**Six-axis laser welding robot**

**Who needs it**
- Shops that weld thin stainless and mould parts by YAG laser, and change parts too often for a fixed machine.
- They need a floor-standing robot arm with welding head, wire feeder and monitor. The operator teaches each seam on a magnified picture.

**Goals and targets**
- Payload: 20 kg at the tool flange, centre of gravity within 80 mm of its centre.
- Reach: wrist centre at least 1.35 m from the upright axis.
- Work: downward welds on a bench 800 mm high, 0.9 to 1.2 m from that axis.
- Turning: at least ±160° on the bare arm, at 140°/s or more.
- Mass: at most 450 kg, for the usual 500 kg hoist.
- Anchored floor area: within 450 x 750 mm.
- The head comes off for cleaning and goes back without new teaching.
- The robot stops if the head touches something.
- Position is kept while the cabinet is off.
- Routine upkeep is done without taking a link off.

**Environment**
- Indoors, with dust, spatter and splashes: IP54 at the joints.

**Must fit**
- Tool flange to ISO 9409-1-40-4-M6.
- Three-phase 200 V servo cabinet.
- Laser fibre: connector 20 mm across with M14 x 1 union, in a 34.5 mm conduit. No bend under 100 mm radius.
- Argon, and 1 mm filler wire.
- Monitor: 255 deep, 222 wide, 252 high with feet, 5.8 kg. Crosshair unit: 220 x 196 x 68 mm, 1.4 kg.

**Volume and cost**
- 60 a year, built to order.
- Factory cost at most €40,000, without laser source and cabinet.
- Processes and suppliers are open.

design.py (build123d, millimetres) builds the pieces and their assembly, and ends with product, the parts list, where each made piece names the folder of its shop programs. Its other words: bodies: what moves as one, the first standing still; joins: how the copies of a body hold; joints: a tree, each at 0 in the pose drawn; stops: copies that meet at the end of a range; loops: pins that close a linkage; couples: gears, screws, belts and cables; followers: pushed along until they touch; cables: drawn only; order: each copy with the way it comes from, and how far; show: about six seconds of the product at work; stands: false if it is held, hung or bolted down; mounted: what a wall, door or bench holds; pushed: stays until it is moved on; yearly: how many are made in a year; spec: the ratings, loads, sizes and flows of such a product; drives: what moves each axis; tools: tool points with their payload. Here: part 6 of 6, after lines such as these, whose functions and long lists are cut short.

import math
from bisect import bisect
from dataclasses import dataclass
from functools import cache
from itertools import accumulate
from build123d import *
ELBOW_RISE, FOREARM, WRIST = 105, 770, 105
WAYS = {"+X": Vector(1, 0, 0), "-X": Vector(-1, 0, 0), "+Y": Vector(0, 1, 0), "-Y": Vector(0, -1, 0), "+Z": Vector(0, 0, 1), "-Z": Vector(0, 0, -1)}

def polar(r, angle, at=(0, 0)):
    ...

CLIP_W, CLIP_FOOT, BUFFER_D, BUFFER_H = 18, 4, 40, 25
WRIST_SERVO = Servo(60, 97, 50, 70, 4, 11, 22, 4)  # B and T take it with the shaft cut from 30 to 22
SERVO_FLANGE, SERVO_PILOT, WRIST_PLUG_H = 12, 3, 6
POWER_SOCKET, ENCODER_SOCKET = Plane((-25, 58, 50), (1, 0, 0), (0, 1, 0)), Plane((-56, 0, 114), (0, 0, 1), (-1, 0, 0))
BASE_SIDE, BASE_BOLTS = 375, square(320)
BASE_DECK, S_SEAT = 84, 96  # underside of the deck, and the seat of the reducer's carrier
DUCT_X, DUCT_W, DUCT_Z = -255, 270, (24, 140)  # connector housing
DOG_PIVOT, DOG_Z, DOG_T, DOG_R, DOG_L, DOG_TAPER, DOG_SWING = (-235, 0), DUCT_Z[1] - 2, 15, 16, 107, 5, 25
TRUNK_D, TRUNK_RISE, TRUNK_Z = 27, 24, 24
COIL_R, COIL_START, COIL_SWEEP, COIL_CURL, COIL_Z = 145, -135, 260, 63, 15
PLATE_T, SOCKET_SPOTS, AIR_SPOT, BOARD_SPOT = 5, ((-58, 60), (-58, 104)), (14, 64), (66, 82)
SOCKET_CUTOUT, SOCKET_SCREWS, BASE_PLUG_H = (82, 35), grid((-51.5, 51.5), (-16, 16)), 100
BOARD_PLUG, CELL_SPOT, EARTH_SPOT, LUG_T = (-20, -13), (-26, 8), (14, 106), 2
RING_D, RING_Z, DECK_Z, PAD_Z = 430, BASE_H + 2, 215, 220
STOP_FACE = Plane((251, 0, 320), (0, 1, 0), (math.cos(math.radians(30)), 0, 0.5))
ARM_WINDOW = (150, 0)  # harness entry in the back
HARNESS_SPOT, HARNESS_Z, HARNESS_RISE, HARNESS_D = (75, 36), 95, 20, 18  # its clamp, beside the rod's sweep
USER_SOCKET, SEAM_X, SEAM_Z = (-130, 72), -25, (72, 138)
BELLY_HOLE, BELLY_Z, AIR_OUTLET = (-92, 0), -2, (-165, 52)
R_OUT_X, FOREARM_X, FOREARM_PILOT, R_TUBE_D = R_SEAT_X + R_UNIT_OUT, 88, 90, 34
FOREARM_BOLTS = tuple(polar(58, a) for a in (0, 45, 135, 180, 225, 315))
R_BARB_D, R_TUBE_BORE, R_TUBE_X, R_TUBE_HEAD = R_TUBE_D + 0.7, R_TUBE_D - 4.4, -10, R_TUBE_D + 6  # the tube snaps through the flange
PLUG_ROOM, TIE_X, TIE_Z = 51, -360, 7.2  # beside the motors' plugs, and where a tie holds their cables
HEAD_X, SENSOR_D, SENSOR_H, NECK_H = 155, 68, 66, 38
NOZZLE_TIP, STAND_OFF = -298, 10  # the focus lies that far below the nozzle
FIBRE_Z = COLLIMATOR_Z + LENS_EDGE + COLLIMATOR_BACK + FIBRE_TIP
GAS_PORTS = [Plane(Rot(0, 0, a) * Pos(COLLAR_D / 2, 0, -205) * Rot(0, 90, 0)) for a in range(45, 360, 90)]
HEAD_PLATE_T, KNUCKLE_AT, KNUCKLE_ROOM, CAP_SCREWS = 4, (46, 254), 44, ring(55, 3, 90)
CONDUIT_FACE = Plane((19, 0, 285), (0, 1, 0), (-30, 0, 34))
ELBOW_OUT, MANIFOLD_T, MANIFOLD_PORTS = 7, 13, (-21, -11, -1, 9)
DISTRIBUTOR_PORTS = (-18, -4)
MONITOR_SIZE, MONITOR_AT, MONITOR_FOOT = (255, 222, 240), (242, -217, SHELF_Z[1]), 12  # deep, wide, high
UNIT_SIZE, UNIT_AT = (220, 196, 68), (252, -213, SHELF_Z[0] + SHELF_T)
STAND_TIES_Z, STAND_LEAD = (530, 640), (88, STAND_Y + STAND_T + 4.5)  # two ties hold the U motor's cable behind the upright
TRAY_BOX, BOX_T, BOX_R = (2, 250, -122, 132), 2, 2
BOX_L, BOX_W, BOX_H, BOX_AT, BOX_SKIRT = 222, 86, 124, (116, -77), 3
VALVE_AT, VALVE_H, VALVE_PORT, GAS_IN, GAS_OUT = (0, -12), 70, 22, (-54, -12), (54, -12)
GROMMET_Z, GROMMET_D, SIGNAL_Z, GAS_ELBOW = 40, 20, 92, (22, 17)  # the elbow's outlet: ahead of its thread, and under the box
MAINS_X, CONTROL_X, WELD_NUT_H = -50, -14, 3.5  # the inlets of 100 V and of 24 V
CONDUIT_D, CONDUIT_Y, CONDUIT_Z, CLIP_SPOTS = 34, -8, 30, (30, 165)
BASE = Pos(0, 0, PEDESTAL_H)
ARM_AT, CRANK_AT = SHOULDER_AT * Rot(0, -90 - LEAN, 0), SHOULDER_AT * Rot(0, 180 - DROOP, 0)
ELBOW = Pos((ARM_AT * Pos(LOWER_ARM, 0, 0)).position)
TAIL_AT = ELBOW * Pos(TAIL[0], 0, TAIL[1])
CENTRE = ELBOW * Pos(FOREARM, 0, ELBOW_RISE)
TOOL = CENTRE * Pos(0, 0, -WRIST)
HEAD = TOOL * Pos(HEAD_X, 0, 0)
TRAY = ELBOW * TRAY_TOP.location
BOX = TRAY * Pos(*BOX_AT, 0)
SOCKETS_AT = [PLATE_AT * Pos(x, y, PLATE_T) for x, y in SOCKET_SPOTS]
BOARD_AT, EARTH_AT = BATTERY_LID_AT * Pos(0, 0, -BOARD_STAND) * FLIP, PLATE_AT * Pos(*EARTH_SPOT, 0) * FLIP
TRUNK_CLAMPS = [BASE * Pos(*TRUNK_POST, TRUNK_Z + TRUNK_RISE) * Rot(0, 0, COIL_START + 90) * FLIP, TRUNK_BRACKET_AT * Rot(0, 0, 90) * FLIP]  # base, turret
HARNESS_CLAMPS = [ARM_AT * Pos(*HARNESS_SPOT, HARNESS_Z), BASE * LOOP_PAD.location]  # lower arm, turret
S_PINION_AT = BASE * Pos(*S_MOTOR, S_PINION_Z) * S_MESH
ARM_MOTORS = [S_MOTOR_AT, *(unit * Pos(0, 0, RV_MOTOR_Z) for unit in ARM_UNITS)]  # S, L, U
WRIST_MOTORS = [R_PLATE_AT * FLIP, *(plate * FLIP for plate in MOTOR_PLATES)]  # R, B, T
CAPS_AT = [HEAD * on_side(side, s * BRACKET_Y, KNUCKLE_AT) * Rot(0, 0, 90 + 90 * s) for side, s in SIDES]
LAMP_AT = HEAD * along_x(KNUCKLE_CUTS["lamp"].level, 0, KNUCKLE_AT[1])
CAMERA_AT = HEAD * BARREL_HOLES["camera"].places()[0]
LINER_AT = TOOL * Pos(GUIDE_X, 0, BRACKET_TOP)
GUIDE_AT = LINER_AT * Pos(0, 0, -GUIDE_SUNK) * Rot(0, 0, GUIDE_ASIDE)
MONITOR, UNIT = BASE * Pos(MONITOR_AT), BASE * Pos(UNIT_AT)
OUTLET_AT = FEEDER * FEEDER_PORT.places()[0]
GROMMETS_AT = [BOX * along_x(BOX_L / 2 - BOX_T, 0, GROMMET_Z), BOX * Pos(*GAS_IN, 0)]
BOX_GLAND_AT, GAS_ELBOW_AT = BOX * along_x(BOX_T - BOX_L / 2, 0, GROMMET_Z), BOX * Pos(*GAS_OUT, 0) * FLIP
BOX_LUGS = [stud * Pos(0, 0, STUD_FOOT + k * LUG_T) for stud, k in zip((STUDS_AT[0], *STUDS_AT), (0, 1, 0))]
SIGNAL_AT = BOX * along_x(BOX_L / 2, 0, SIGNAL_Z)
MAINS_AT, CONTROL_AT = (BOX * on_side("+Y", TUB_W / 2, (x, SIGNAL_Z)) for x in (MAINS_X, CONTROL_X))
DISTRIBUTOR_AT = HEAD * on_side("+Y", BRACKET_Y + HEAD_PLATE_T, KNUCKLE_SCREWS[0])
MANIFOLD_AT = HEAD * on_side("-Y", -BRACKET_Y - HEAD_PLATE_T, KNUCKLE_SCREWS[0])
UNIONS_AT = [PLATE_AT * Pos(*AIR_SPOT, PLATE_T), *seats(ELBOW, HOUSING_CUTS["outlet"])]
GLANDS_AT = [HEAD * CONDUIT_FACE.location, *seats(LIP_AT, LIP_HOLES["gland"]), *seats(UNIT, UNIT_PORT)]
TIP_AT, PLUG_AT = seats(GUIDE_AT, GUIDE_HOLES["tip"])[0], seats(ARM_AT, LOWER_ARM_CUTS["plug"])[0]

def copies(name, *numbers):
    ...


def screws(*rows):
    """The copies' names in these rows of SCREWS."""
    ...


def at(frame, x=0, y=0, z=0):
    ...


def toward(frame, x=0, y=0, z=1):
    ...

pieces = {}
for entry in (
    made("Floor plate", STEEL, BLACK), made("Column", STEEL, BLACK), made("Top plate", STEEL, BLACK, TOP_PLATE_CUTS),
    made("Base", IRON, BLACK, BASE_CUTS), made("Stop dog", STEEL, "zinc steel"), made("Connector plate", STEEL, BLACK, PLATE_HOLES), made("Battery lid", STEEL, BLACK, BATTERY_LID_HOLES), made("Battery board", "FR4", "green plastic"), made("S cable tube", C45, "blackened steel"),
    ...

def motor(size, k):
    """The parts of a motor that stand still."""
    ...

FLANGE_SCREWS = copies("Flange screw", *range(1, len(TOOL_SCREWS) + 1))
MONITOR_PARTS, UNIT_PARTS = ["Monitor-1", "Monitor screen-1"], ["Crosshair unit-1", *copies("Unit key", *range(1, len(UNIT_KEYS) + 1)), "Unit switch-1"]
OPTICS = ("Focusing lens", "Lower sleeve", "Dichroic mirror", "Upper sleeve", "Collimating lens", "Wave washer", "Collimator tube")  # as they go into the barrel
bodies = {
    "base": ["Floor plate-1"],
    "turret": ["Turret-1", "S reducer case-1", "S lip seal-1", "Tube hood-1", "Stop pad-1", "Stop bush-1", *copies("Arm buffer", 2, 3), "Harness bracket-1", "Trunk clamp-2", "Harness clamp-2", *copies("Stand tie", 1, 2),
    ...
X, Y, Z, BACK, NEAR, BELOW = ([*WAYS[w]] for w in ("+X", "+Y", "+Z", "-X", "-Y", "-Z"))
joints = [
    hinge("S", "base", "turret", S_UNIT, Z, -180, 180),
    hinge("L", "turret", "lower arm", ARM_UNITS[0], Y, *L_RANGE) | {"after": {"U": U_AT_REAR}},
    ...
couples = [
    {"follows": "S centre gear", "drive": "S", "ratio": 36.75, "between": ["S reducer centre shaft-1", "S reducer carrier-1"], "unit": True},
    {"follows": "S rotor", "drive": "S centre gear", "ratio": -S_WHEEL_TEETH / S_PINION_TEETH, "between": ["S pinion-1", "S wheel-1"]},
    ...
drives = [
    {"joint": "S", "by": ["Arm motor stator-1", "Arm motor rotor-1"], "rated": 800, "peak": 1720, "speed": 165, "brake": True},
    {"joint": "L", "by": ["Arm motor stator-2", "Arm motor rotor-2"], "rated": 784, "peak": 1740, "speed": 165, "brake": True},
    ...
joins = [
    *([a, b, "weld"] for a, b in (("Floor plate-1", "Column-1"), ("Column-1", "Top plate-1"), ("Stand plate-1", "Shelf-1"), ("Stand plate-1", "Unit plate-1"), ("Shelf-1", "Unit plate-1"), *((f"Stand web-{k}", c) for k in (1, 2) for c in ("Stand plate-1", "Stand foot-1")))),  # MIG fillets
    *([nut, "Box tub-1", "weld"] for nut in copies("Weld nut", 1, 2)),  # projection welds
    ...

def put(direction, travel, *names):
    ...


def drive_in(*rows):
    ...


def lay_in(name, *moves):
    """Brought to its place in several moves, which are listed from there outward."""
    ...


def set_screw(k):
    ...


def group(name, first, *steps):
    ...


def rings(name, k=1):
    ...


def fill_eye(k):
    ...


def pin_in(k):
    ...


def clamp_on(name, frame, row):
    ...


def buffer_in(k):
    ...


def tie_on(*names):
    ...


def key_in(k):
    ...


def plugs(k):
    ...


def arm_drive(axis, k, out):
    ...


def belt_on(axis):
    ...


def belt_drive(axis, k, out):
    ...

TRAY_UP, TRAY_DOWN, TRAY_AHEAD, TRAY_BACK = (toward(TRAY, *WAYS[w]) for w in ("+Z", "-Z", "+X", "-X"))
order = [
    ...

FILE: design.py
    group("turret", "Turret-1", put(Z, 20, "S lip seal-1"), put(Z, 30, "Tube hood-1"), put(Z, 15, "Grease nipple-1", "Vent plug-1"), put(toward(STOP_FACE.location), 30, "Stop pad-1"), buffer_in(2), buffer_in(3),
          put(Z, 30, "@harness bracket"), *drive_in("harness bracket"), *clamp_on("Harness clamp-2", HARNESS_CLAMPS[1], "cheek"), put(BELOW, 20, "Stop bush-1"), *drive_in("stop bush"),
          put(BELOW, 60, "@S reducer"), *drive_in("S case"), put(BELOW, 160, "@base"), *drive_in("S carrier")),
    put(Z, 30, "@turret"), *(lay_in(name, (0, 0, 42), (x / 2, y / 2, 0)) for row in (copies("Washer M16", 1, 2, 3, 4), screws("base")) for name, (x, y) in zip(row, BASE_BOLTS)),
    group("connector plate", "Connector plate-1", put(BACK, 30, "Base socket-1", "Base signal socket-1"), *drive_in("sockets"), put(BACK, 30, "Air union-1"), put(X, 30, "Panel nut-1"), put(X, 20, "Earth lug-1"), *drive_in("earth")),
    group("battery", "Battery lid-1", put(X, 15, copies("Board spacer", 1, 2, 3, 4)), put(X, 15, "Battery board-1"), *drive_in("board")),
    put(BACK, 40, "@connector plate"), *drive_in("connector plate"), put(BACK, 30, "Base plug-1", "Base signal plug-1"), put(BACK, 50, "@battery"), *drive_in("battery lid"),
    group("S motor", [*motor("Arm", 1), "Arm motor rotor-1"], put(BELOW, 45, "S pinion-1"), put(toward(S_PINION_AT, 1, 0, 0), 25, "Set screw M6x8-1")), put(Z, 60, "@S motor"), *drive_in("S motor"), *plugs(1),
    put(Z, 300, "Crank-1"), group("lower arm", "Lower arm-1", *clamp_on("Harness clamp-1", HARNESS_CLAMPS[0], "arm"), buffer_in(1), put(toward(PLUG_AT), 15, "Hub plug-1")), put(toward(ARM_AT, 1, 0, 0), 300, "@lower arm"),
    *arm_drive("L", 1, Y), *arm_drive("U", 2, NEAR),
    group("link rod", "Link rod-1", *(step for k in (3, 4, 5, 6) for step in fill_eye(k))), put(Z, 100, "@link rod"), *pin_in(3), *pin_in(4),
    group("R reducer", ["R reducer case-1", "R reducer output-1", "R reducer input-1"], put(BACK, 20, "R pulley-1"), *drive_in("R pulley")),
    group("R cover", "R cover-1", put(Y, 15, "R clamp block-1"), *drive_in("R block")),
    group("R motor", [*motor("Wrist", 1), "R motor rotor-1"], put(BACK, 15, "Wrist motor plug-1"), put(X, 40, "R motor plate-1"), *drive_in("R motor"), put(X, 30, "Motor pulley-1"), set_screw(1), belt_on("R"),
          put(Y, 40, "@R cover"), put(X, 15, copies("Washer M5", 1, 2)), *drive_in("R plate")),
    group("R flange", "R flange-1", put(X, 110, "R cable tube-1")),
    group("elbow", "Elbow housing-1", *fill_eye(1), *fill_eye(2), put(NEAR, 25, "User socket-1"), put(Y, 35, "Air union-2"), put(BELOW, 20, "Harness gland-1"), put(Y, 20, "Dowel-1", "Cover diamond pin-1"),
          put(Y, 125, "@R motor"), *drive_in("R cover"), put(X, 65, "@R reducer"), *drive_in("R case"), put(Y, 45, "R lid gasket-1"), put(Y, 45, "R belt lid-1"), *drive_in("R lid"), put(X, 100, "@R flange"), *drive_in("R output")),
    put(Z, 150, "@elbow"), *(step for k in (1, 2, 5, 6) for step in pin_in(k)),
    group("T shaft", "T shaft-1", put(Z, 40, rings("T")), put(BELOW, 40, rings("T", 2)), key_in(3), put(Z, 30, "Mitre gear-2"), set_screw(7), put(BELOW, 30, "T bearing plate-1"), key_in(4), put(BELOW, 25, "T wave generator-1"), set_screw(10)),
    group("nose", "Wrist nose-1", put(Z, 55, "Nose lip seal-1")),
    group("cross shaft", "Cross shaft-1", put(NEAR, 55, rings("Cross", 2))),
    group("trunnion", "Trunnion-1", put(Y, 60, "@cross shaft"), put(NEAR, 35, rings("Cross")), key_in(1), put(NEAR, 30, "Mitre gear-1"), set_screw(6), put(Y, 30, "Cross lip seal-1"), key_in(2)),
    group("wrist", "Wrist body-1", put(BACK, 15, "Grease nipple-4", "Vent plug-4"), put(NEAR, 30, copies("Wrist dowel", 1, 2, 3, 4)), put(NEAR, 25, rings("B", 2))),
    group("B shaft", "B shaft-1", key_in(5), put(Y, 30, "B wave generator-1"), set_screw(9), put(Y, 15, rings("B tip")), put(NEAR, 30, rings("B input"))),
    group("B cartridge", "B input cover-1", put(Y, 15, copies("Wrist dowel", 5, 6)), put(Y, 15, "B reducer case-1"), put(Y, 15, "B journal-1"), *drive_in("B spline"), put(Y, 60, "@B shaft"), put(NEAR, 25, "B lip seal-1"), key_in(6)),
    group("forearm", "Forearm-1", tie_on("Harness tie-1"), put(NEAR, 15, copies("Wrist dowel", 7, 8)), put(X, 120, "@wrist"), put(NEAR, 45, "B reducer output-1"), put(NEAR, 45, "B clamp ring-1"), *drive_in("B output"),
          put(NEAR, 45, "@B cartridge"), *drive_in("B case"), put(BELOW, 60, "@T shaft"), put(BELOW, 30, "T reducer case-1", "T reducer output-1"), put(BELOW, 50, "@nose"), *drive_in("nose"), put(BELOW, 20, "Tool flange-1"), put(BELOW, 30, FLANGE_SCREWS),
          put(Y, 20, "B shim-1"), put(Y, 20, rings("B")), put(Y, 10, "B snap ring-1"), put(Y, 60, "@trunnion"), *drive_in("trunnion"), *belt_drive("B", 1, NEAR), *belt_drive("T", 2, Y)),
    put(X, 30, "@forearm"), *(lay_in(name, (27, 0, 0), (0, math.copysign(60, y), 0)) for name, (y, _) in zip(screws("forearm"), FOREARM_BOLTS)),
    group("stand", "Stand plate-1", put(Y, 30, copies("Stand web", 1, 2)), put(Y, 30, "Stand foot-1"), put(Y, 30, "Unit plate-1"), put(Y, 30, "Shelf-1"), put(Z, 30, MONITOR_PARTS), *drive_in("monitor"), put(X, 250, UNIT_PARTS), *drive_in("unit"), put(BACK, 20, "Conduit gland-2")),
    put(NEAR, 250, "@stand"), *drive_in("stand"), tie_on(*copies("Stand tie", 1, 2)),
    group("box", "Box tub-1", put(TRAY_UP, 130, copies("Weld nut", 1, 2), "Earth stud-1"), *(put(TRAY_UP, 130, name) for name in ("Earth lug-2", "Earth lug-3", "Nut M4-1")),
          lay_in("Box gland-1", toward(TRAY, 12, 0, 0), toward(TRAY, 0, 0, 100)), put(TRAY_BACK, 15, "Box gland nut-1"), put(TRAY_UP, 130, "Gas valve-1"), *drive_in("valve"), put(TRAY_AHEAD, 15, "Grommet-1", "Signal plug-1"),
          put(TRAY_DOWN, 15, "Grommet-2"), lay_in("Panel nut-2", toward(TRAY, -12, 0, 0), toward(TRAY, 0, 0, 50)), put(Y, 15, "Control plug-1", "Mains plug-1"),
          *(lay_in(nut, (0, -12, 0), toward(TRAY, 0, 0, 50)) for nut in ("Panel nut-3", "Box gland nut-2"))),
    group("box cover", "Box cover-1", *(put(TRAY_DOWN, 130, name) for name in ("Earth stud-2", "Earth lug-4", "Nut M4-2"))),
    group("feeder", "Feeder tray-1", put(TRAY_UP, 20, "Wire feeder-1"), put(TRAY_AHEAD, 20, "Feeder outlet-1"), *drive_in("feeder")),
    put(TRAY_UP, 30, "@feeder"), put(TRAY_UP, 160, "@box"), *drive_in("tray"), put(TRAY_BACK, 70, "Hose bracket-1"), *drive_in("hose bracket"), put(TRAY_BACK, 20, "Conduit gland-1"),
    put(TRAY_DOWN, 20, "Gas elbow-1"), put(TRAY_UP, 130, "Panel nut-4"), put(TRAY_UP, 130, "@box cover"), *drive_in("box"), put(TRAY_UP, 140, copies("Conduit clip", 1, 2)), *drive_in("clips"),
    put(BELOW, 20, "Collision sensor-1"), *drive_in("sensor"), group("neck", "Neck-1", put(Z, 15, "Neck dowel-1"), put(BELOW, 15, "Neck dowel-2")), put(BELOW, 20, "@neck"),
    group("optics", "Lens barrel-1", *(put(Z, 110, f"{name}-1") for name in OPTICS[:2]), put(X, 15, "Key screw-1"), *(put(Z, 110, f"{name}-1") for name in OPTICS[2:]), put(BACK, 15, "Camera-1")),
    group("collar", "Nozzle collar-1", put(Z, 40, "Glass ring-1"), put(Z, 40, "Cover glass-1"), put(BELOW, 20, "Nozzle-1"), *(put([*port.z_dir], 15, f"Gas fitting-{k + 1}") for k, port in enumerate(GAS_PORTS))),
    group("knuckle", "Knuckle-1", put(Y, 15, "Knuckle cap-1"), put(NEAR, 15, "Knuckle cap-2"), *drive_in("cap +Y", "cap -Y"), put([*CONDUIT_FACE.z_dir], 20, "Fibre gland-1"), put(X, 25, "Emission lamp-1", "Lamp lens-1")),
    group("wire guide", "Wire guide-1", put(toward(TIP_AT), 15, "Guide tip-1")),
    group("head", "Head bracket-1", put(Z, 20, "Liner fitting-1"), put(Z, 110, "@optics"), put(BELOW, 40, "@collar"), put(BELOW, 90, "@wire guide"), set_screw(8),
          put(Z, 20, "Fibre connector-1"),  # on its fibre, which has been passed through gland and knuckle
          put(Y, 15, "Head plate-1"), *drive_in("head plate +Y"), put(NEAR, 80, "@knuckle"), put(NEAR, 80, "Head spacer-1"), *drive_in("knuckle +Y"), put(NEAR, 15, "Head plate-2"), *drive_in("head plate -Y", "knuckle -Y", "clamp"),
          put(NEAR, 15, "Gas manifold-1"), put(Y, 15, "Lead distributor-1"), *drive_in("manifold", "distributor")),
    lay_in("@head", (0, 0, -8), (100, 0, 0)), *drive_in("neck"),
]


# ---------------------------------------------------------------- Cables
def run(link, frame, *places):
    """Stations on one body, in a frame; three more numbers give the direction there."""
    return [(link, Vector(at(frame, *p[:3])), Vector(toward(frame, *p[3:])).normalized() if p[3:] else None) for p in places]


def headed(stations):
    """A station without a direction follows its neighbours."""
    out = []
    for k, (link, spot, heading) in enumerate(stations):
        near = [s[1] for s in stations[max(k - 1, 0):k + 2]]
        out.append((link, spot, heading or sum(((b - a) / (b - a).length ** 2 for a, b in zip(near, near[1:])), Vector()).normalized()))
    return out


def strand(trunk, aside, across):
    """One cable of a bundle: so far toward the inside of a trunk that curves up, and so far across it."""
    out = []
    for link, spot, heading in headed(trunk):
        inside = heading.cross(WAYS["+Y"]).normalized()
        out.append((link, spot + inside * aside + inside.cross(heading) * across, heading))
    return out


def coil_strand(aside, across):
    """One line of the S harness: it keeps its place in the bundle, from the turret's clamp down through the coil."""
    out, inside = [], WAYS["-X"]
    for link, spot, heading in headed(S_TRUNK)[::-1]:
        inside = (inside - heading * inside.dot(heading)).normalized()
        out.append((link, spot + inside * aside + inside.cross(heading) * across, heading))
    return out[::-1]


def cable(d, finish, *runs):
    return {"d": d, "finish": finish, "through": [[link, [round(v, 2) for v in spot], [round(v, 4) for v in heading]] for link, spot, heading in headed([s for r in runs for s in r])]}


ROOM = Pos(0, 0, 0)
HOSE, LEAD, PALE, EARTH, TUBE = "#2a2c2e rubber", "black rubber", "#d8d4c4 plastic", "#3f8f4f plastic", "#85858f plastic"
on_circle = lambda r, angle, centre=(0, 0), z=COIL_Z: (*polar(r, angle, centre), z, *polar(1, angle + 90), 0)
COIL_END, RISE_R = COIL_START + COIL_SWEEP, S_SEAT - 20 - TRUNK_Z
CURL_TURN = 90 + math.degrees(math.atan2(COIL_CURL, RISE_R))  # until it heads for the axis
INWARD = COIL_END + CURL_TURN + 90
S_COIL = (run("base", TRUNK_CLAMPS[0], (CLIP_W / 2, 0, TRUNK_RISE, 1, 0, 0))
          + run("base", BASE, *(on_circle(COIL_R, COIL_START + COIL_SWEEP * k / 6) for k in range(1, 7)), *(on_circle(COIL_CURL, COIL_END + CURL_TURN * k / 3, polar(COIL_R - COIL_CURL, COIL_END), COIL_Z + 3 * k) for k in (1, 2, 3)),
                (*polar(RISE_R * (math.sqrt(0.5) - 1), INWARD), S_SEAT - 20 - RISE_R * math.sqrt(0.5), *polar(1, INWARD), 1), (0, 0, S_SEAT - 20, 0, 0, 1))
          + run("turret", TRUNK_CLAMPS[1], (-CLIP_W / 2, 0, TRUNK_RISE, 1, 0, 0)))
PLATE_BOW = run("base", BASE, (-142, 8, 36, 0, -1, -0.2))  # slack, so that the connector plate can be drawn off
S_TRUNK = PLATE_BOW + run("base", TRUNK_CLAMPS[0], (-CLIP_W / 2, 0, TRUNK_RISE, 1, 0, 0)) + S_COIL + run("turret", TRUNK_CLAMPS[1], (CLIP_W / 2, 0, TRUNK_RISE, 1, 0, 0))
through_clamp = lambda link, frame: run(link, frame, (-12, 0, HARNESS_RISE, 1, 0, 0), (12, 0, HARNESS_RISE, 1, 0, 0))
# The sleeved loop between the clamps on far cheek and lower arm, outside the crank's sweep, pays out for L; the waves inside the lower arm do so for U.
CHEEK_TRUNK = run("turret", BASE, (6, 36, 292), (-6, 90, 322)) + through_clamp("turret", HARNESS_CLAMPS[1]) + run("turret", BASE, (-18, 122, 492), (-90, 120, 540), (-112, 112, 606), (-56, 104, 646), (-10, 100, 586), (-2, 94, 506), (50, 72, 466))
ARM_TRUNK = run("lower arm", ARM_AT, (-22, 46, 120)) + through_clamp("lower arm", HARNESS_CLAMPS[0]) + run("lower arm", ARM_AT, (ARM_WINDOW[0], 6, 86, 1, -0.3, -1), (200, 0, 18))
BELLY_TRUNK = run("lower arm", ARM_AT, (254, 0, -46), (314, 0, -8), (368, 0, 28), (424, 0, -4, 1, 0, 0), (490, 0, 16, 1, 0, 0.6)) + run("upper arm", ELBOW, (*BELLY_HOLE, BELLY_Z - 12, 0, 0, 1), (*BELLY_HOLE, 18, 0, 0, 1))


def from_socket(k, y, z):
    return run("base", BASE, (DUCT_X + 11, y - SOCKET_SPOTS[k][0], z + SOCKET_SPOTS[k][1], 1, 0, 0))


def from_signals(y, z):
    return from_socket(1, y, z) + run("base", BASE, (-206 + z, 0.8 * y + 42, 72 + z / 2, 0.5, -0.4, -1))


def into_plug(link, frame, reach):
    """Arrives along -z at a plug whose end is at z = reach."""
    return run(link, frame, (0, 0, reach, 0, 0, -1))


def power_lead(k, start, slot, *places):
    return cable(9, LEAD, from_socket(0, *start), coil_strand(*slot), run("turret", BASE, *places), run("turret", ARM_MOTORS[k] * POWER_SOCKET.location, (-36, 0, 31, 1, 0, 0)))


def encoder_lead(k, start, slot, *places):
    return cable(6, LEAD, from_signals(*start), coil_strand(*slot), run("turret", BASE, *places), into_plug("turret", ARM_MOTORS[k] * ENCODER_SOCKET.location, 38))


def to_elbow(finish, start, slot, k, *rest):
    """The five cables that climb the lower arm lie round a circle."""
    lay = polar(5.2, 72 * k)
    return cable(6, finish, start, coil_strand(*slot), strand(CHEEK_TRUNK + ARM_TRUNK + BELLY_TRUNK, *lay), *rest)


def to_forearm(y):
    return run("upper arm", ELBOW, (-80, y - 4, 70), (R_TUBE_X - 22, y, ELBOW_RISE, 1, 0, 0), (R_TUBE_X, y, ELBOW_RISE, 1, 0, 0)) + run("forearm", ELBOW, (FOREARM_X + 12, y, ELBOW_RISE, 1, 0, 0))


def from_inlet(frame, u, v):
    return run("upper arm", frame, (u, -v, -10, 0, 0, -1))


def to_inlet(frame, x, reach, aside, out):
    """A cable that climbs along the conduit and swings round, so far out, to its plug on the valve box."""
    return cable(7, LEAD, strand(CONDUIT_BACK[:-1], aside, 20.3), run("upper arm", TRAY, (-150, 16, 34 + aside), (-30, 42, 66 + aside), (BOX_AT[0] + x - 30, out, SIGNAL_Z + aside, 1, 0, 0), (BOX_AT[0] + x, out - 30, SIGNAL_Z, 0, -1, 0)), into_plug("upper arm", frame, reach))


def to_hose(y):
    return run("upper arm", BOX_GLAND_AT, (y, 0, 18, 0, 0, -1), (y, 0, -17, 0, 0, -1))


def from_distributor(k):
    return run("tool", DISTRIBUTOR_AT, (DISTRIBUTOR_PORTS[k], 23, MANIFOLD_T / 2, 0, 1, 0))


def gas_tube(k, port, *places):
    return cable(4, TUBE, run("tool", MANIFOLD_AT, (MANIFOLD_PORTS[k], -23, MANIFOLD_T / 2, 0, -1, 0)), run("tool", HEAD, *places), run("tool", HEAD * GAS_PORTS[port].location, (-16, 0, ELBOW_OUT, 1, 0, 0)))


def conduit_tie(link, spot, heading):
    """Round the conduit and the leads on either side of it."""
    frame = Plane(spot, WAYS["+Y"], heading).location
    loop = [(*polar(CONDUIT_D / 2 + 1, a, (8 if abs(a % 360 - 180) > 90 else -5, 0)), 0, *polar(1, a + 90), 0) for a in (-80, 0, 80, 100, 180, 260)]
    return cable(2.5, "white plastic", run(link, frame, *loop, loop[0]))


T_SERVICE_LOOP = ((-324, -26, -18), (-306, 4, -28, 0, 1, -0.1), (-330, 27, -24, -1, 0, 0.3), (-354, 3, -10, 0, -1, 0.2), (-330, -24, 2), (-292, -45, 0, 1, 0, 0))  # it lets the T motor be plugged in outside its window
TIES = [*run("base", ROOM, (-850, -130, 330, -0.55, 0, 0.85), (-895, -95, 600, 0.05, 0.13, 1), (-807, -50, 950, 0.33, 0.1, 0.94)), *run("upper arm", ROOM, (-590, -11, 1420, 0.6, 0.05, 0.8)), *run("tool", ROOM, (854, -0.5, 1837.5, 1, 0, -0.24))]
CONDUIT_BACK = run("base", ROOM, (-330, 420, 17), (-390, 120, 40), (-539, -70, 144), (-700, -115, 210)) + TIES[:3] + run("upper arm", ROOM, (-660, -18, 1300)) + TIES[3:4] + run("upper arm", ROOM, (-540, -8, 1480), (-400, -8, 1565))
CREST = TIES[4:]
CONDUIT_TOP = run("upper arm", TRAY, *((u, CONDUIT_Y, CONDUIT_Z, 1, 0, 0) for u in CLIP_SPOTS)) + run("upper arm", ROOM, (90, -8, 1715), (290, -8, 1709)) + run("tool", ROOM, (560, -8, 1737), (680, -6, 1787), (784, -2, 1832, 1, 0, 0.4)) + CREST

# Supply rails, all from the cabinet, where their breakers and fuses are:
#   drives: 200 V three-phase, 20 A; servo amplifiers S, L, U 28 A peak for 3 s (10.7 A rated), R, B, T 4.9 A peak (1.4 A rated)
#   brakes: 24 V, 2.2 A, one relay output each (0.45 A on S, L, U; 0.28 A on R, B, T)
#   encoders: 5 V, 0.9 A, one serial input each; the battery board keeps their counts with 3.6 V when the cabinet is off
#   process: 24 V, 3 A, for wire feeder (1.7 A), gas valve (0.2 A) and collision sensor; 100 V, 0.4 A, with earth, for crosshair unit and monitor.
#     Each comes along the conduit to the valve box by a cable of its own (8 x 0.5 mm2; 3 x 0.75 mm2), to an inlet that takes no other plug. The 100 V goes on, sheathed, by the second hose.
#     The head's socket carries only 24 V, the stop signal, and the camera's video and 12 V, which come from the crosshair unit by a separate cable in that hose.
#     The earth lead ends on a stud in the box's tub, goes on with the 100 V, and bonds the cover.
#   emission lamp: 24 V from the laser source, inside the conduit. The user socket's 17 leads are spare.
# The base's power socket has the phases of S, L and U on its 40 A poles, those of R, B and T and 7 for the brakes on its 10 A poles, and earth, which also has a lug on the plate.
# The signal socket has 16 poles for the encoders and 17 for the user.
# S, L, U: a 9 mm cable each (4 x 2 mm2 and a brake pair) to a 30 A plug, and a 6 mm encoder cable.
# R, B, T: a 6 mm hybrid cable each (4 x 0.5 mm2, a brake pair and the encoder's three pairs), drawn from the signal socket alone, though its power leads branch to the power socket
# The stop buttons are on cabinet and pendant; they and the collision sensor open the drives' contactor, the brake relays and the laser's shutter.
# The ranges are the bare arm's: with the conduit fitted, the controller narrows S, R, B and T.
cables = [
    # Cabinet to base
    cable(24, HOSE, run("base", ROOM, (-1059, 296, 12), (-822, 31, 12), (-636, -165, 12), (-464, -250, 14), (-323, -240, 40), (-262, -190, 150), (-330, -130, 280), (-480, -110, 326), (-540, -20, 358)), into_plug("base", SOCKETS_AT[0], BASE_PLUG_H)),
    cable(24, HOSE, run("base", ROOM, (-430, 420, 12), (-440, 60, 12), (-560, -40, 36), (-740, -40, 38), (-830, -150, 38), (-740, -260, 38), (-560, -260, 42), (-430, -220, 90), (-430, -160, 220), (-520, -130, 330), (-530, -10, 402)), into_plug("base", SOCKETS_AT[1], BASE_PLUG_H)),
    # Harness
    cable(4, LEAD, from_socket(1, -34, 0), run("base", BASE, (-214, 6, 98), (-206, -26, 66), (-198, -66, 48), (-198, -94, 70), (-206, -74, 98)), run("base", BOARD_AT, (*BOARD_PLUG, 10, 0, 0, -1))),
    cable(3, EARTH, from_socket(0, -32, 8), run("base", EARTH_AT, (-16, 24, 28), (0, 13, 14, 0, -0.1, -1), (0, 4.5, 1, 0, -1, -0.8))),
    power_lead(0, (0, 0), (8.5, -3), (-42, 18, 286, -1, 0.5, 0), (-96, 28, 274, -1, 0, -0.25), (-150, 34, 262), (-196, 84, 260), (-200, 146, 266)),
    power_lead(1, (14, 0), (3, 8.5), (-16, 46, 286, -0.2, 1, 0), (-21, 100, 276), (-21, 160, 280), (20, 220, 420), (90, 226, 494)),
    power_lead(2, (-14, 0), (1, -9), (-12, -50, 290, -0.2, -1, 0.15), (-26, -150, 310), (26, -235, 385), (64, -292, 455), *((*STAND_LEAD, z, 0, 0, 1) for z in STAND_TIES_Z), (90, -284, 682), (104, -240, 680)),
    encoder_lead(0, (-24, 6), (9.5, 4.5), (-46, 24, 296), (-90, 28, 298, -1, 0, 0), (-150, 32, 298), (-202, 42, 312), (-222, 70, 328)),
    encoder_lead(1, (-12, 6), (-4.5, 9.5), (-6, 36, 273, -0.3, 1, 0), (-20, 100, 260), (-22, 164, 264), (30, 270, 470), (66, 290, 578)),
    encoder_lead(2, (-24, -6), (-6.5, -8), (-6, -50, 296), (-16, -150, 325), (40, -270, 440), (66, -290, 570)),
    cable(TRUNK_D, LEAD, S_COIL[:-1], run("turret", BASE, (0, 0, PAD_Z - 20, 0, 0, 1))), cable(HARNESS_D, LEAD, CHEEK_TRUNK[1:], ARM_TRUNK), cable(HARNESS_D, LEAD, BELLY_TRUNK[3:-1]),  # braided sleeves
    to_elbow(LEAD, from_signals(0, 6), (1.5, 0.5), 0, run("upper arm", ELBOW, (-124, 0, 60), (-160, 14, 88), (-148, 44, 102)), into_plug("upper arm", WRIST_MOTORS[0], WRIST_SERVO.length + WRIST_PLUG_H)),
    to_elbow(LEAD, from_signals(12, 6), (-4, 3.5), 2, to_forearm(4.5), run("forearm", CENTRE, (-460, -14, 5), (TIE_X, -43.2, 3.2, 1, 0, 0), (-326, -26, 20), (-288, 6, 35), (-245, 24, 35), (-226, 36, 34), (-208, 44.5, 19), (-192, 45, 4, 1, 0, -0.6))),
    to_elbow(LEAD, from_signals(-12, -6), (-3.5, -3), 3, to_forearm(-4.5), run("forearm", CENTRE, (-460, -18, -4), (TIE_X, -43.2, -3.2, 1, 0, 0), *T_SERVICE_LOOP, (-267, -45, 0, 1, 0, 0))),
    to_elbow(LEAD, from_signals(0, -6), (-10, 3), 4, run("upper arm", ELBOW, (-116, -14, 56)), run("upper arm", ELBOW, (USER_SOCKET[0], -60, USER_SOCKET[1], 0, -1, 0))),
    to_elbow("blue plastic", run("base", UNIONS_AT[0], (0, 0, -18, 0, 0, -1)) + run("base", BASE, (-206, 12, 56), (-172, 40, 48, 1, 0, -0.2)), (-10, -3), 1, run("upper arm", ELBOW, (-128, 4, 50)), run("upper arm", UNIONS_AT[1], (0, 0, -32, 0, 0, 1), (0, 0, -18, 0, 0, 1))),
    # Laser conduit with the fibre; hose to monitor and crosshair unit; earth lead
    cable(CONDUIT_D, HOSE, CONDUIT_BACK, CONDUIT_TOP, run("tool", GLANDS_AT[0], (0, 0, 68, 0, 0, -1), (0, 0, 10, 0, 0, -1))),
    cable(6, "yellow plastic", run("tool", GLANDS_AT[0], (0, 0, 10, 0, 0, -1)), run("tool", HEAD, (38.7, 0, 223, 0, 0, -1), (19.3, 0, 162, -1, 0, -1.42), (0, 0, FIBRE_Z + 40, 0, 0, -1))),  # no bend under R 100
    cable(CONDUIT_D, HOSE, run("upper arm", GLANDS_AT[1], (0, 0, 10, 0, 0, 1), (0, 0, 50, 0, 0, 1)), run("upper arm", ROOM, (-540, -95, 1485)), run("turret", ROOM, (-685, -115, 1270), (-610, -135, 1095), (-420, -160, 1045), (-110, -205, 1070)),
          run("turret", GLANDS_AT[2], (0, 0, 50, 0, 0, -1), (0, 0, 10, 0, 0, -1))),  # 1.5 m: it reaches with the lower arm right forward
    cable(7, LEAD, run("turret", UNIT, (-UNIT_SIZE[0] / 2, 60, 40, -1, 0, 0), (-140, 60, 42, -1, 0, 0.2), (-176, 60, 86, 0, 0, 1)), run("turret", MONITOR, (-MONITOR_SIZE[0] / 2, 64, 48, 1, 0, 0))),
    cable(4, EARTH, strand(CONDUIT_BACK[:-1], -8, -17.5), run("upper arm", TRAY, (-150, -28, 20), (30, -29, 9, 1, 0, 0), (200, -29, 9, 1, 0, 0)), run("upper arm", ROOM, (144, -30, 1699), (309, -30, 1693)),
          run("tool", ROOM, (560, -28, 1706), (687, -26, 1745), (790, -24, 1812)), strand(CREST, -8, -17.5), run("tool", ROOM, (908, -34, 1796), (965, -66, 1765)), run("tool", CAPS_AT[1], (*CAP_SCREWS[0], 8, 0, 0, -1))),
    *(conduit_tie(*station) for station in TIES),
    # Shield gas
    cable(6, "blue plastic", run("upper arm", UNIONS_AT[1], (0, 0, 14, 0, 0, 1)), run("upper arm", ELBOW, (-190, 114, 64), (-222, 76, 84), (-226, 0, 96), (-208, -66, 84), (-186, -88, 100)), run("upper arm", GROMMETS_AT[1], (0, 0, -12, 0, 0, 1), (0, 0, 2, 0, 0, 1)),
          run("upper arm", BOX, (VALVE_AT[0] - 32, VALVE_AT[1], BOX_T + VALVE_PORT, 1, 0, 0))),
    cable(4, PALE, run("upper arm", BOX, (VALVE_AT[0] + 32, VALVE_AT[1], BOX_T + VALVE_PORT, 1, 0, 0)), run("upper arm", GAS_ELBOW_AT, (0, 0, -8, 0, 0, 1))),
    cable(4, PALE, run("upper arm", GAS_ELBOW_AT, (GAS_ELBOW[0], 0, GAS_ELBOW[1], 1, 0, 0)), run("upper arm", ROOM, (65, -60, 1688), (161, -45, 1678), (270, -45, 1654)),
          run("tool", ROOM, (430, -45, 1660), (587, -45, 1716), (722, -45, 1763), (796, -30, 1822)), strand(CREST, 0, -19.2), run("tool", ROOM, (895, -45, 1795), (872, -45, 1733), (882, -40, 1685)),
          run("tool", MANIFOLD_AT, (-32, -9, MANIFOLD_T / 2, 1, 0, 0))),
    gas_tube(3, 3, (5, -42, 100), (-10, -44, -20), (16, -40, -130)), gas_tube(2, 2, (-12, -44, 100), (-32, -46, -20), (-34, -42, -130)),
    gas_tube(1, 0, (-24, -42, 130), (-48, -14, 85), (-42, 36, 40), (0, 44, -50), (30, 38, -140)), gas_tube(0, 1, (-34, -40, 136), (-56, -10, 70), (-50, 38, 10), (-38, 43, -110)),
    # Valve box: the 100 V goes on to the second hose; the 24 V to gas valve, feeder and head socket; the camera's leads from the hose to that socket
    to_inlet(MAINS_AT, MAINS_X, 62, -4, 66), to_inlet(CONTROL_AT, CONTROL_X, 52, 4, 76),
    cable(5, LEAD, from_inlet(MAINS_AT, 0, 3), run("upper arm", BOX, (-54, 6, 84), (-64, 2, 52)), to_hose(2.6)),
    cable(4, LEAD, from_inlet(CONTROL_AT, -3, -2), run("upper arm", BOX, (-20, 12, 88), (-36, 0, 80), (-38, -10, 64), (VALVE_AT[0] - 15, VALVE_AT[1], VALVE_H - 10, 1, 0, 0))),
    cable(5, LEAD, from_inlet(CONTROL_AT, 3, -3), run("upper arm", BOX, (6, 10, 82), (40, 6, 66), (72, 2, 46)), run("upper arm", GROMMETS_AT[0], (0, 0, 0, 0, 0, 1)), run("upper arm", TRAY, (254, -50, 56), (258, 10, 66), (254, 50, 60, 0, 1, 0))),
    cable(4, LEAD, from_inlet(CONTROL_AT, 2, 3), run("upper arm", BOX, (6, 10, 96), (50, 2, 94)), run("upper arm", SIGNAL_AT, (2.5, 0, -10, 0, 0, 1))),
    cable(5, LEAD, run("upper arm", SIGNAL_AT, (-2.5, 0, -10, 0, 0, -1)), run("upper arm", BOX, (20, -18, 100), (-46, -20, 88), (-68, -8, 54)), to_hose(-2.6)),
    cable(2.5, EARTH, from_inlet(MAINS_AT, 0, -5), run("upper arm", BOX, (-44, 16, 66), (-42, 24, 22)), run("upper arm", BOX_LUGS[0], (4.5, 0, 1, -1, 0, -0.4))),
    cable(2.5, EARTH, run("upper arm", BOX_LUGS[1], (-4.5, 0, 1, -1, 0, 0.4)), run("upper arm", BOX, (-92, 28, 34), (-76, 30, 62), (-94, 26, 94)), run("upper arm", BOX_LUGS[2], (-4.5, 0, 1, 1, 0, -0.4))),
    # Valve box to the head's distributor, and on to camera and collision sensor; lamp
    cable(7, TUBE, run("upper arm", SIGNAL_AT, (0, 0, 62, 0, 0, 1)), run("upper arm", ROOM, (50, -68, 1772), (150, -50, 1715), (300, -30, 1684)), run("tool", ROOM, (560, -14, 1712), (700, -10, 1764), (796, 18, 1820)), strand(CREST, -3, 20.3), run("tool", ROOM, (892, 36, 1796), (872, 38, 1730), (880, 38, 1684)),
          run("tool", DISTRIBUTOR_AT, (-32, 9, MANIFOLD_T / 2, 1, 0, 0))),
    cable(5, TUBE, from_distributor(0), run("tool", HEAD, (-40, 32, 134), (-72, -24, 60), (-100, -22, -14), (-108, -6, -44)), into_plug("tool", CAMERA_AT, 62)),
    cable(4, TUBE, from_distributor(1), run("tool", HEAD, (-18, 38, 132), (-58, 8, 86), (-68, -40, 24), (-78, -30, -20)), run("tool", TOOL, (SENSOR_D / 2, 0, -34, -1, 0, 0))),
    cable(3, LEAD, run("tool", GLANDS_AT[0], (5, 0, 10, 0, 0, -1), (5, 0, -12, 0, 0, -1)), run("tool", LAMP_AT, (0, 0, -14, 0, 0, 1))),
    # Filler wire in its liner
    cable(4, PALE, run("upper arm", OUTLET_AT, (0, 0, 86, 0, 0, 1)), run("upper arm", ROOM, (235, 70, 1809)), run("tool", ROOM, (422, 40, 1841), (602, 0, 1855), (705, -30, 1830), (715, -55, 1785), (662, -58, 1750), (690, -54, 1718), (765, -50, 1724),
          (810, -45, 1765), (845, -32, 1830), (900, 8, 1852), (992, 14, 1828), (1047, 24, 1790), (1040, 48, 1740), (975, 52, 1660)), run("tool", HEAD, (-40, 46, 60), (-80, 22, -30)), into_plug("tool", LINER_AT, 15), into_plug("tool", GUIDE_AT, -6)),
]

show = [
    {"move": {"S": -30, "L": 38, "U": -6, "R": 8, "B": -32, "T": -30}, "seconds": 1.4},
    {"move": {"L": 52, "U": 2, "R": 12, "B": -54}, "seconds": 0.7},
    {"move": {"S": 10, "R": -12, "T": 10}, "seconds": 2, "steady": True},
    {"move": {"S": 15, "L": 70, "U": -56, "R": 0, "B": -14, "T": 15}, "seconds": 1, "steady": True},
    {"move": {"S": 0, "L": 0, "U": 0, "B": 0, "T": 0}, "seconds": 1.3},
]

product = {
    "name": "YAG laser welding robot, six axes",
    "yearly": 60,
    "pieces": pieces,
    "bodies": bodies,
    "joins": joins,
    "joints": joints,
    "loops": [{"between": ["link rod", "upper arm"], "at": at(TAIL_AT), "axis": Y}],
    "couples": couples,
    "followers": [{"joint": "stop dog", "between": ["Stop dog-1", "Stop bush-1"], "pushed": True}],
    "stops": [{"joint": "stop dog", "at": s * DOG_SWING, "between": ["Stop dog-1", "Base-1"]} for s in (1, -1)],
    "drives": drives,
    "tools": [{"on": "Tool flange-1", "at": at(TOOL), "payload_kg": 20}],
    "cables": cables,
    "order": order,
    "stands": False,
    "mounted": ["Floor plate-1", *copies("Anchor bolt", 1, 2, 3, 4)],
    "show": show,
    "spec": {
        "grams": 400000,
        "mates": [["Tool flange-1", "PCD 40"]],
        "flows": [{"of": "argon", "bar": 0.2, "in": at(HEAD * port.location, -14, 0, ELBOW_OUT), "out": at(HEAD, z=NOZZLE_TIP + 1), "bore": 2} for port in GAS_PORTS],
    },
}
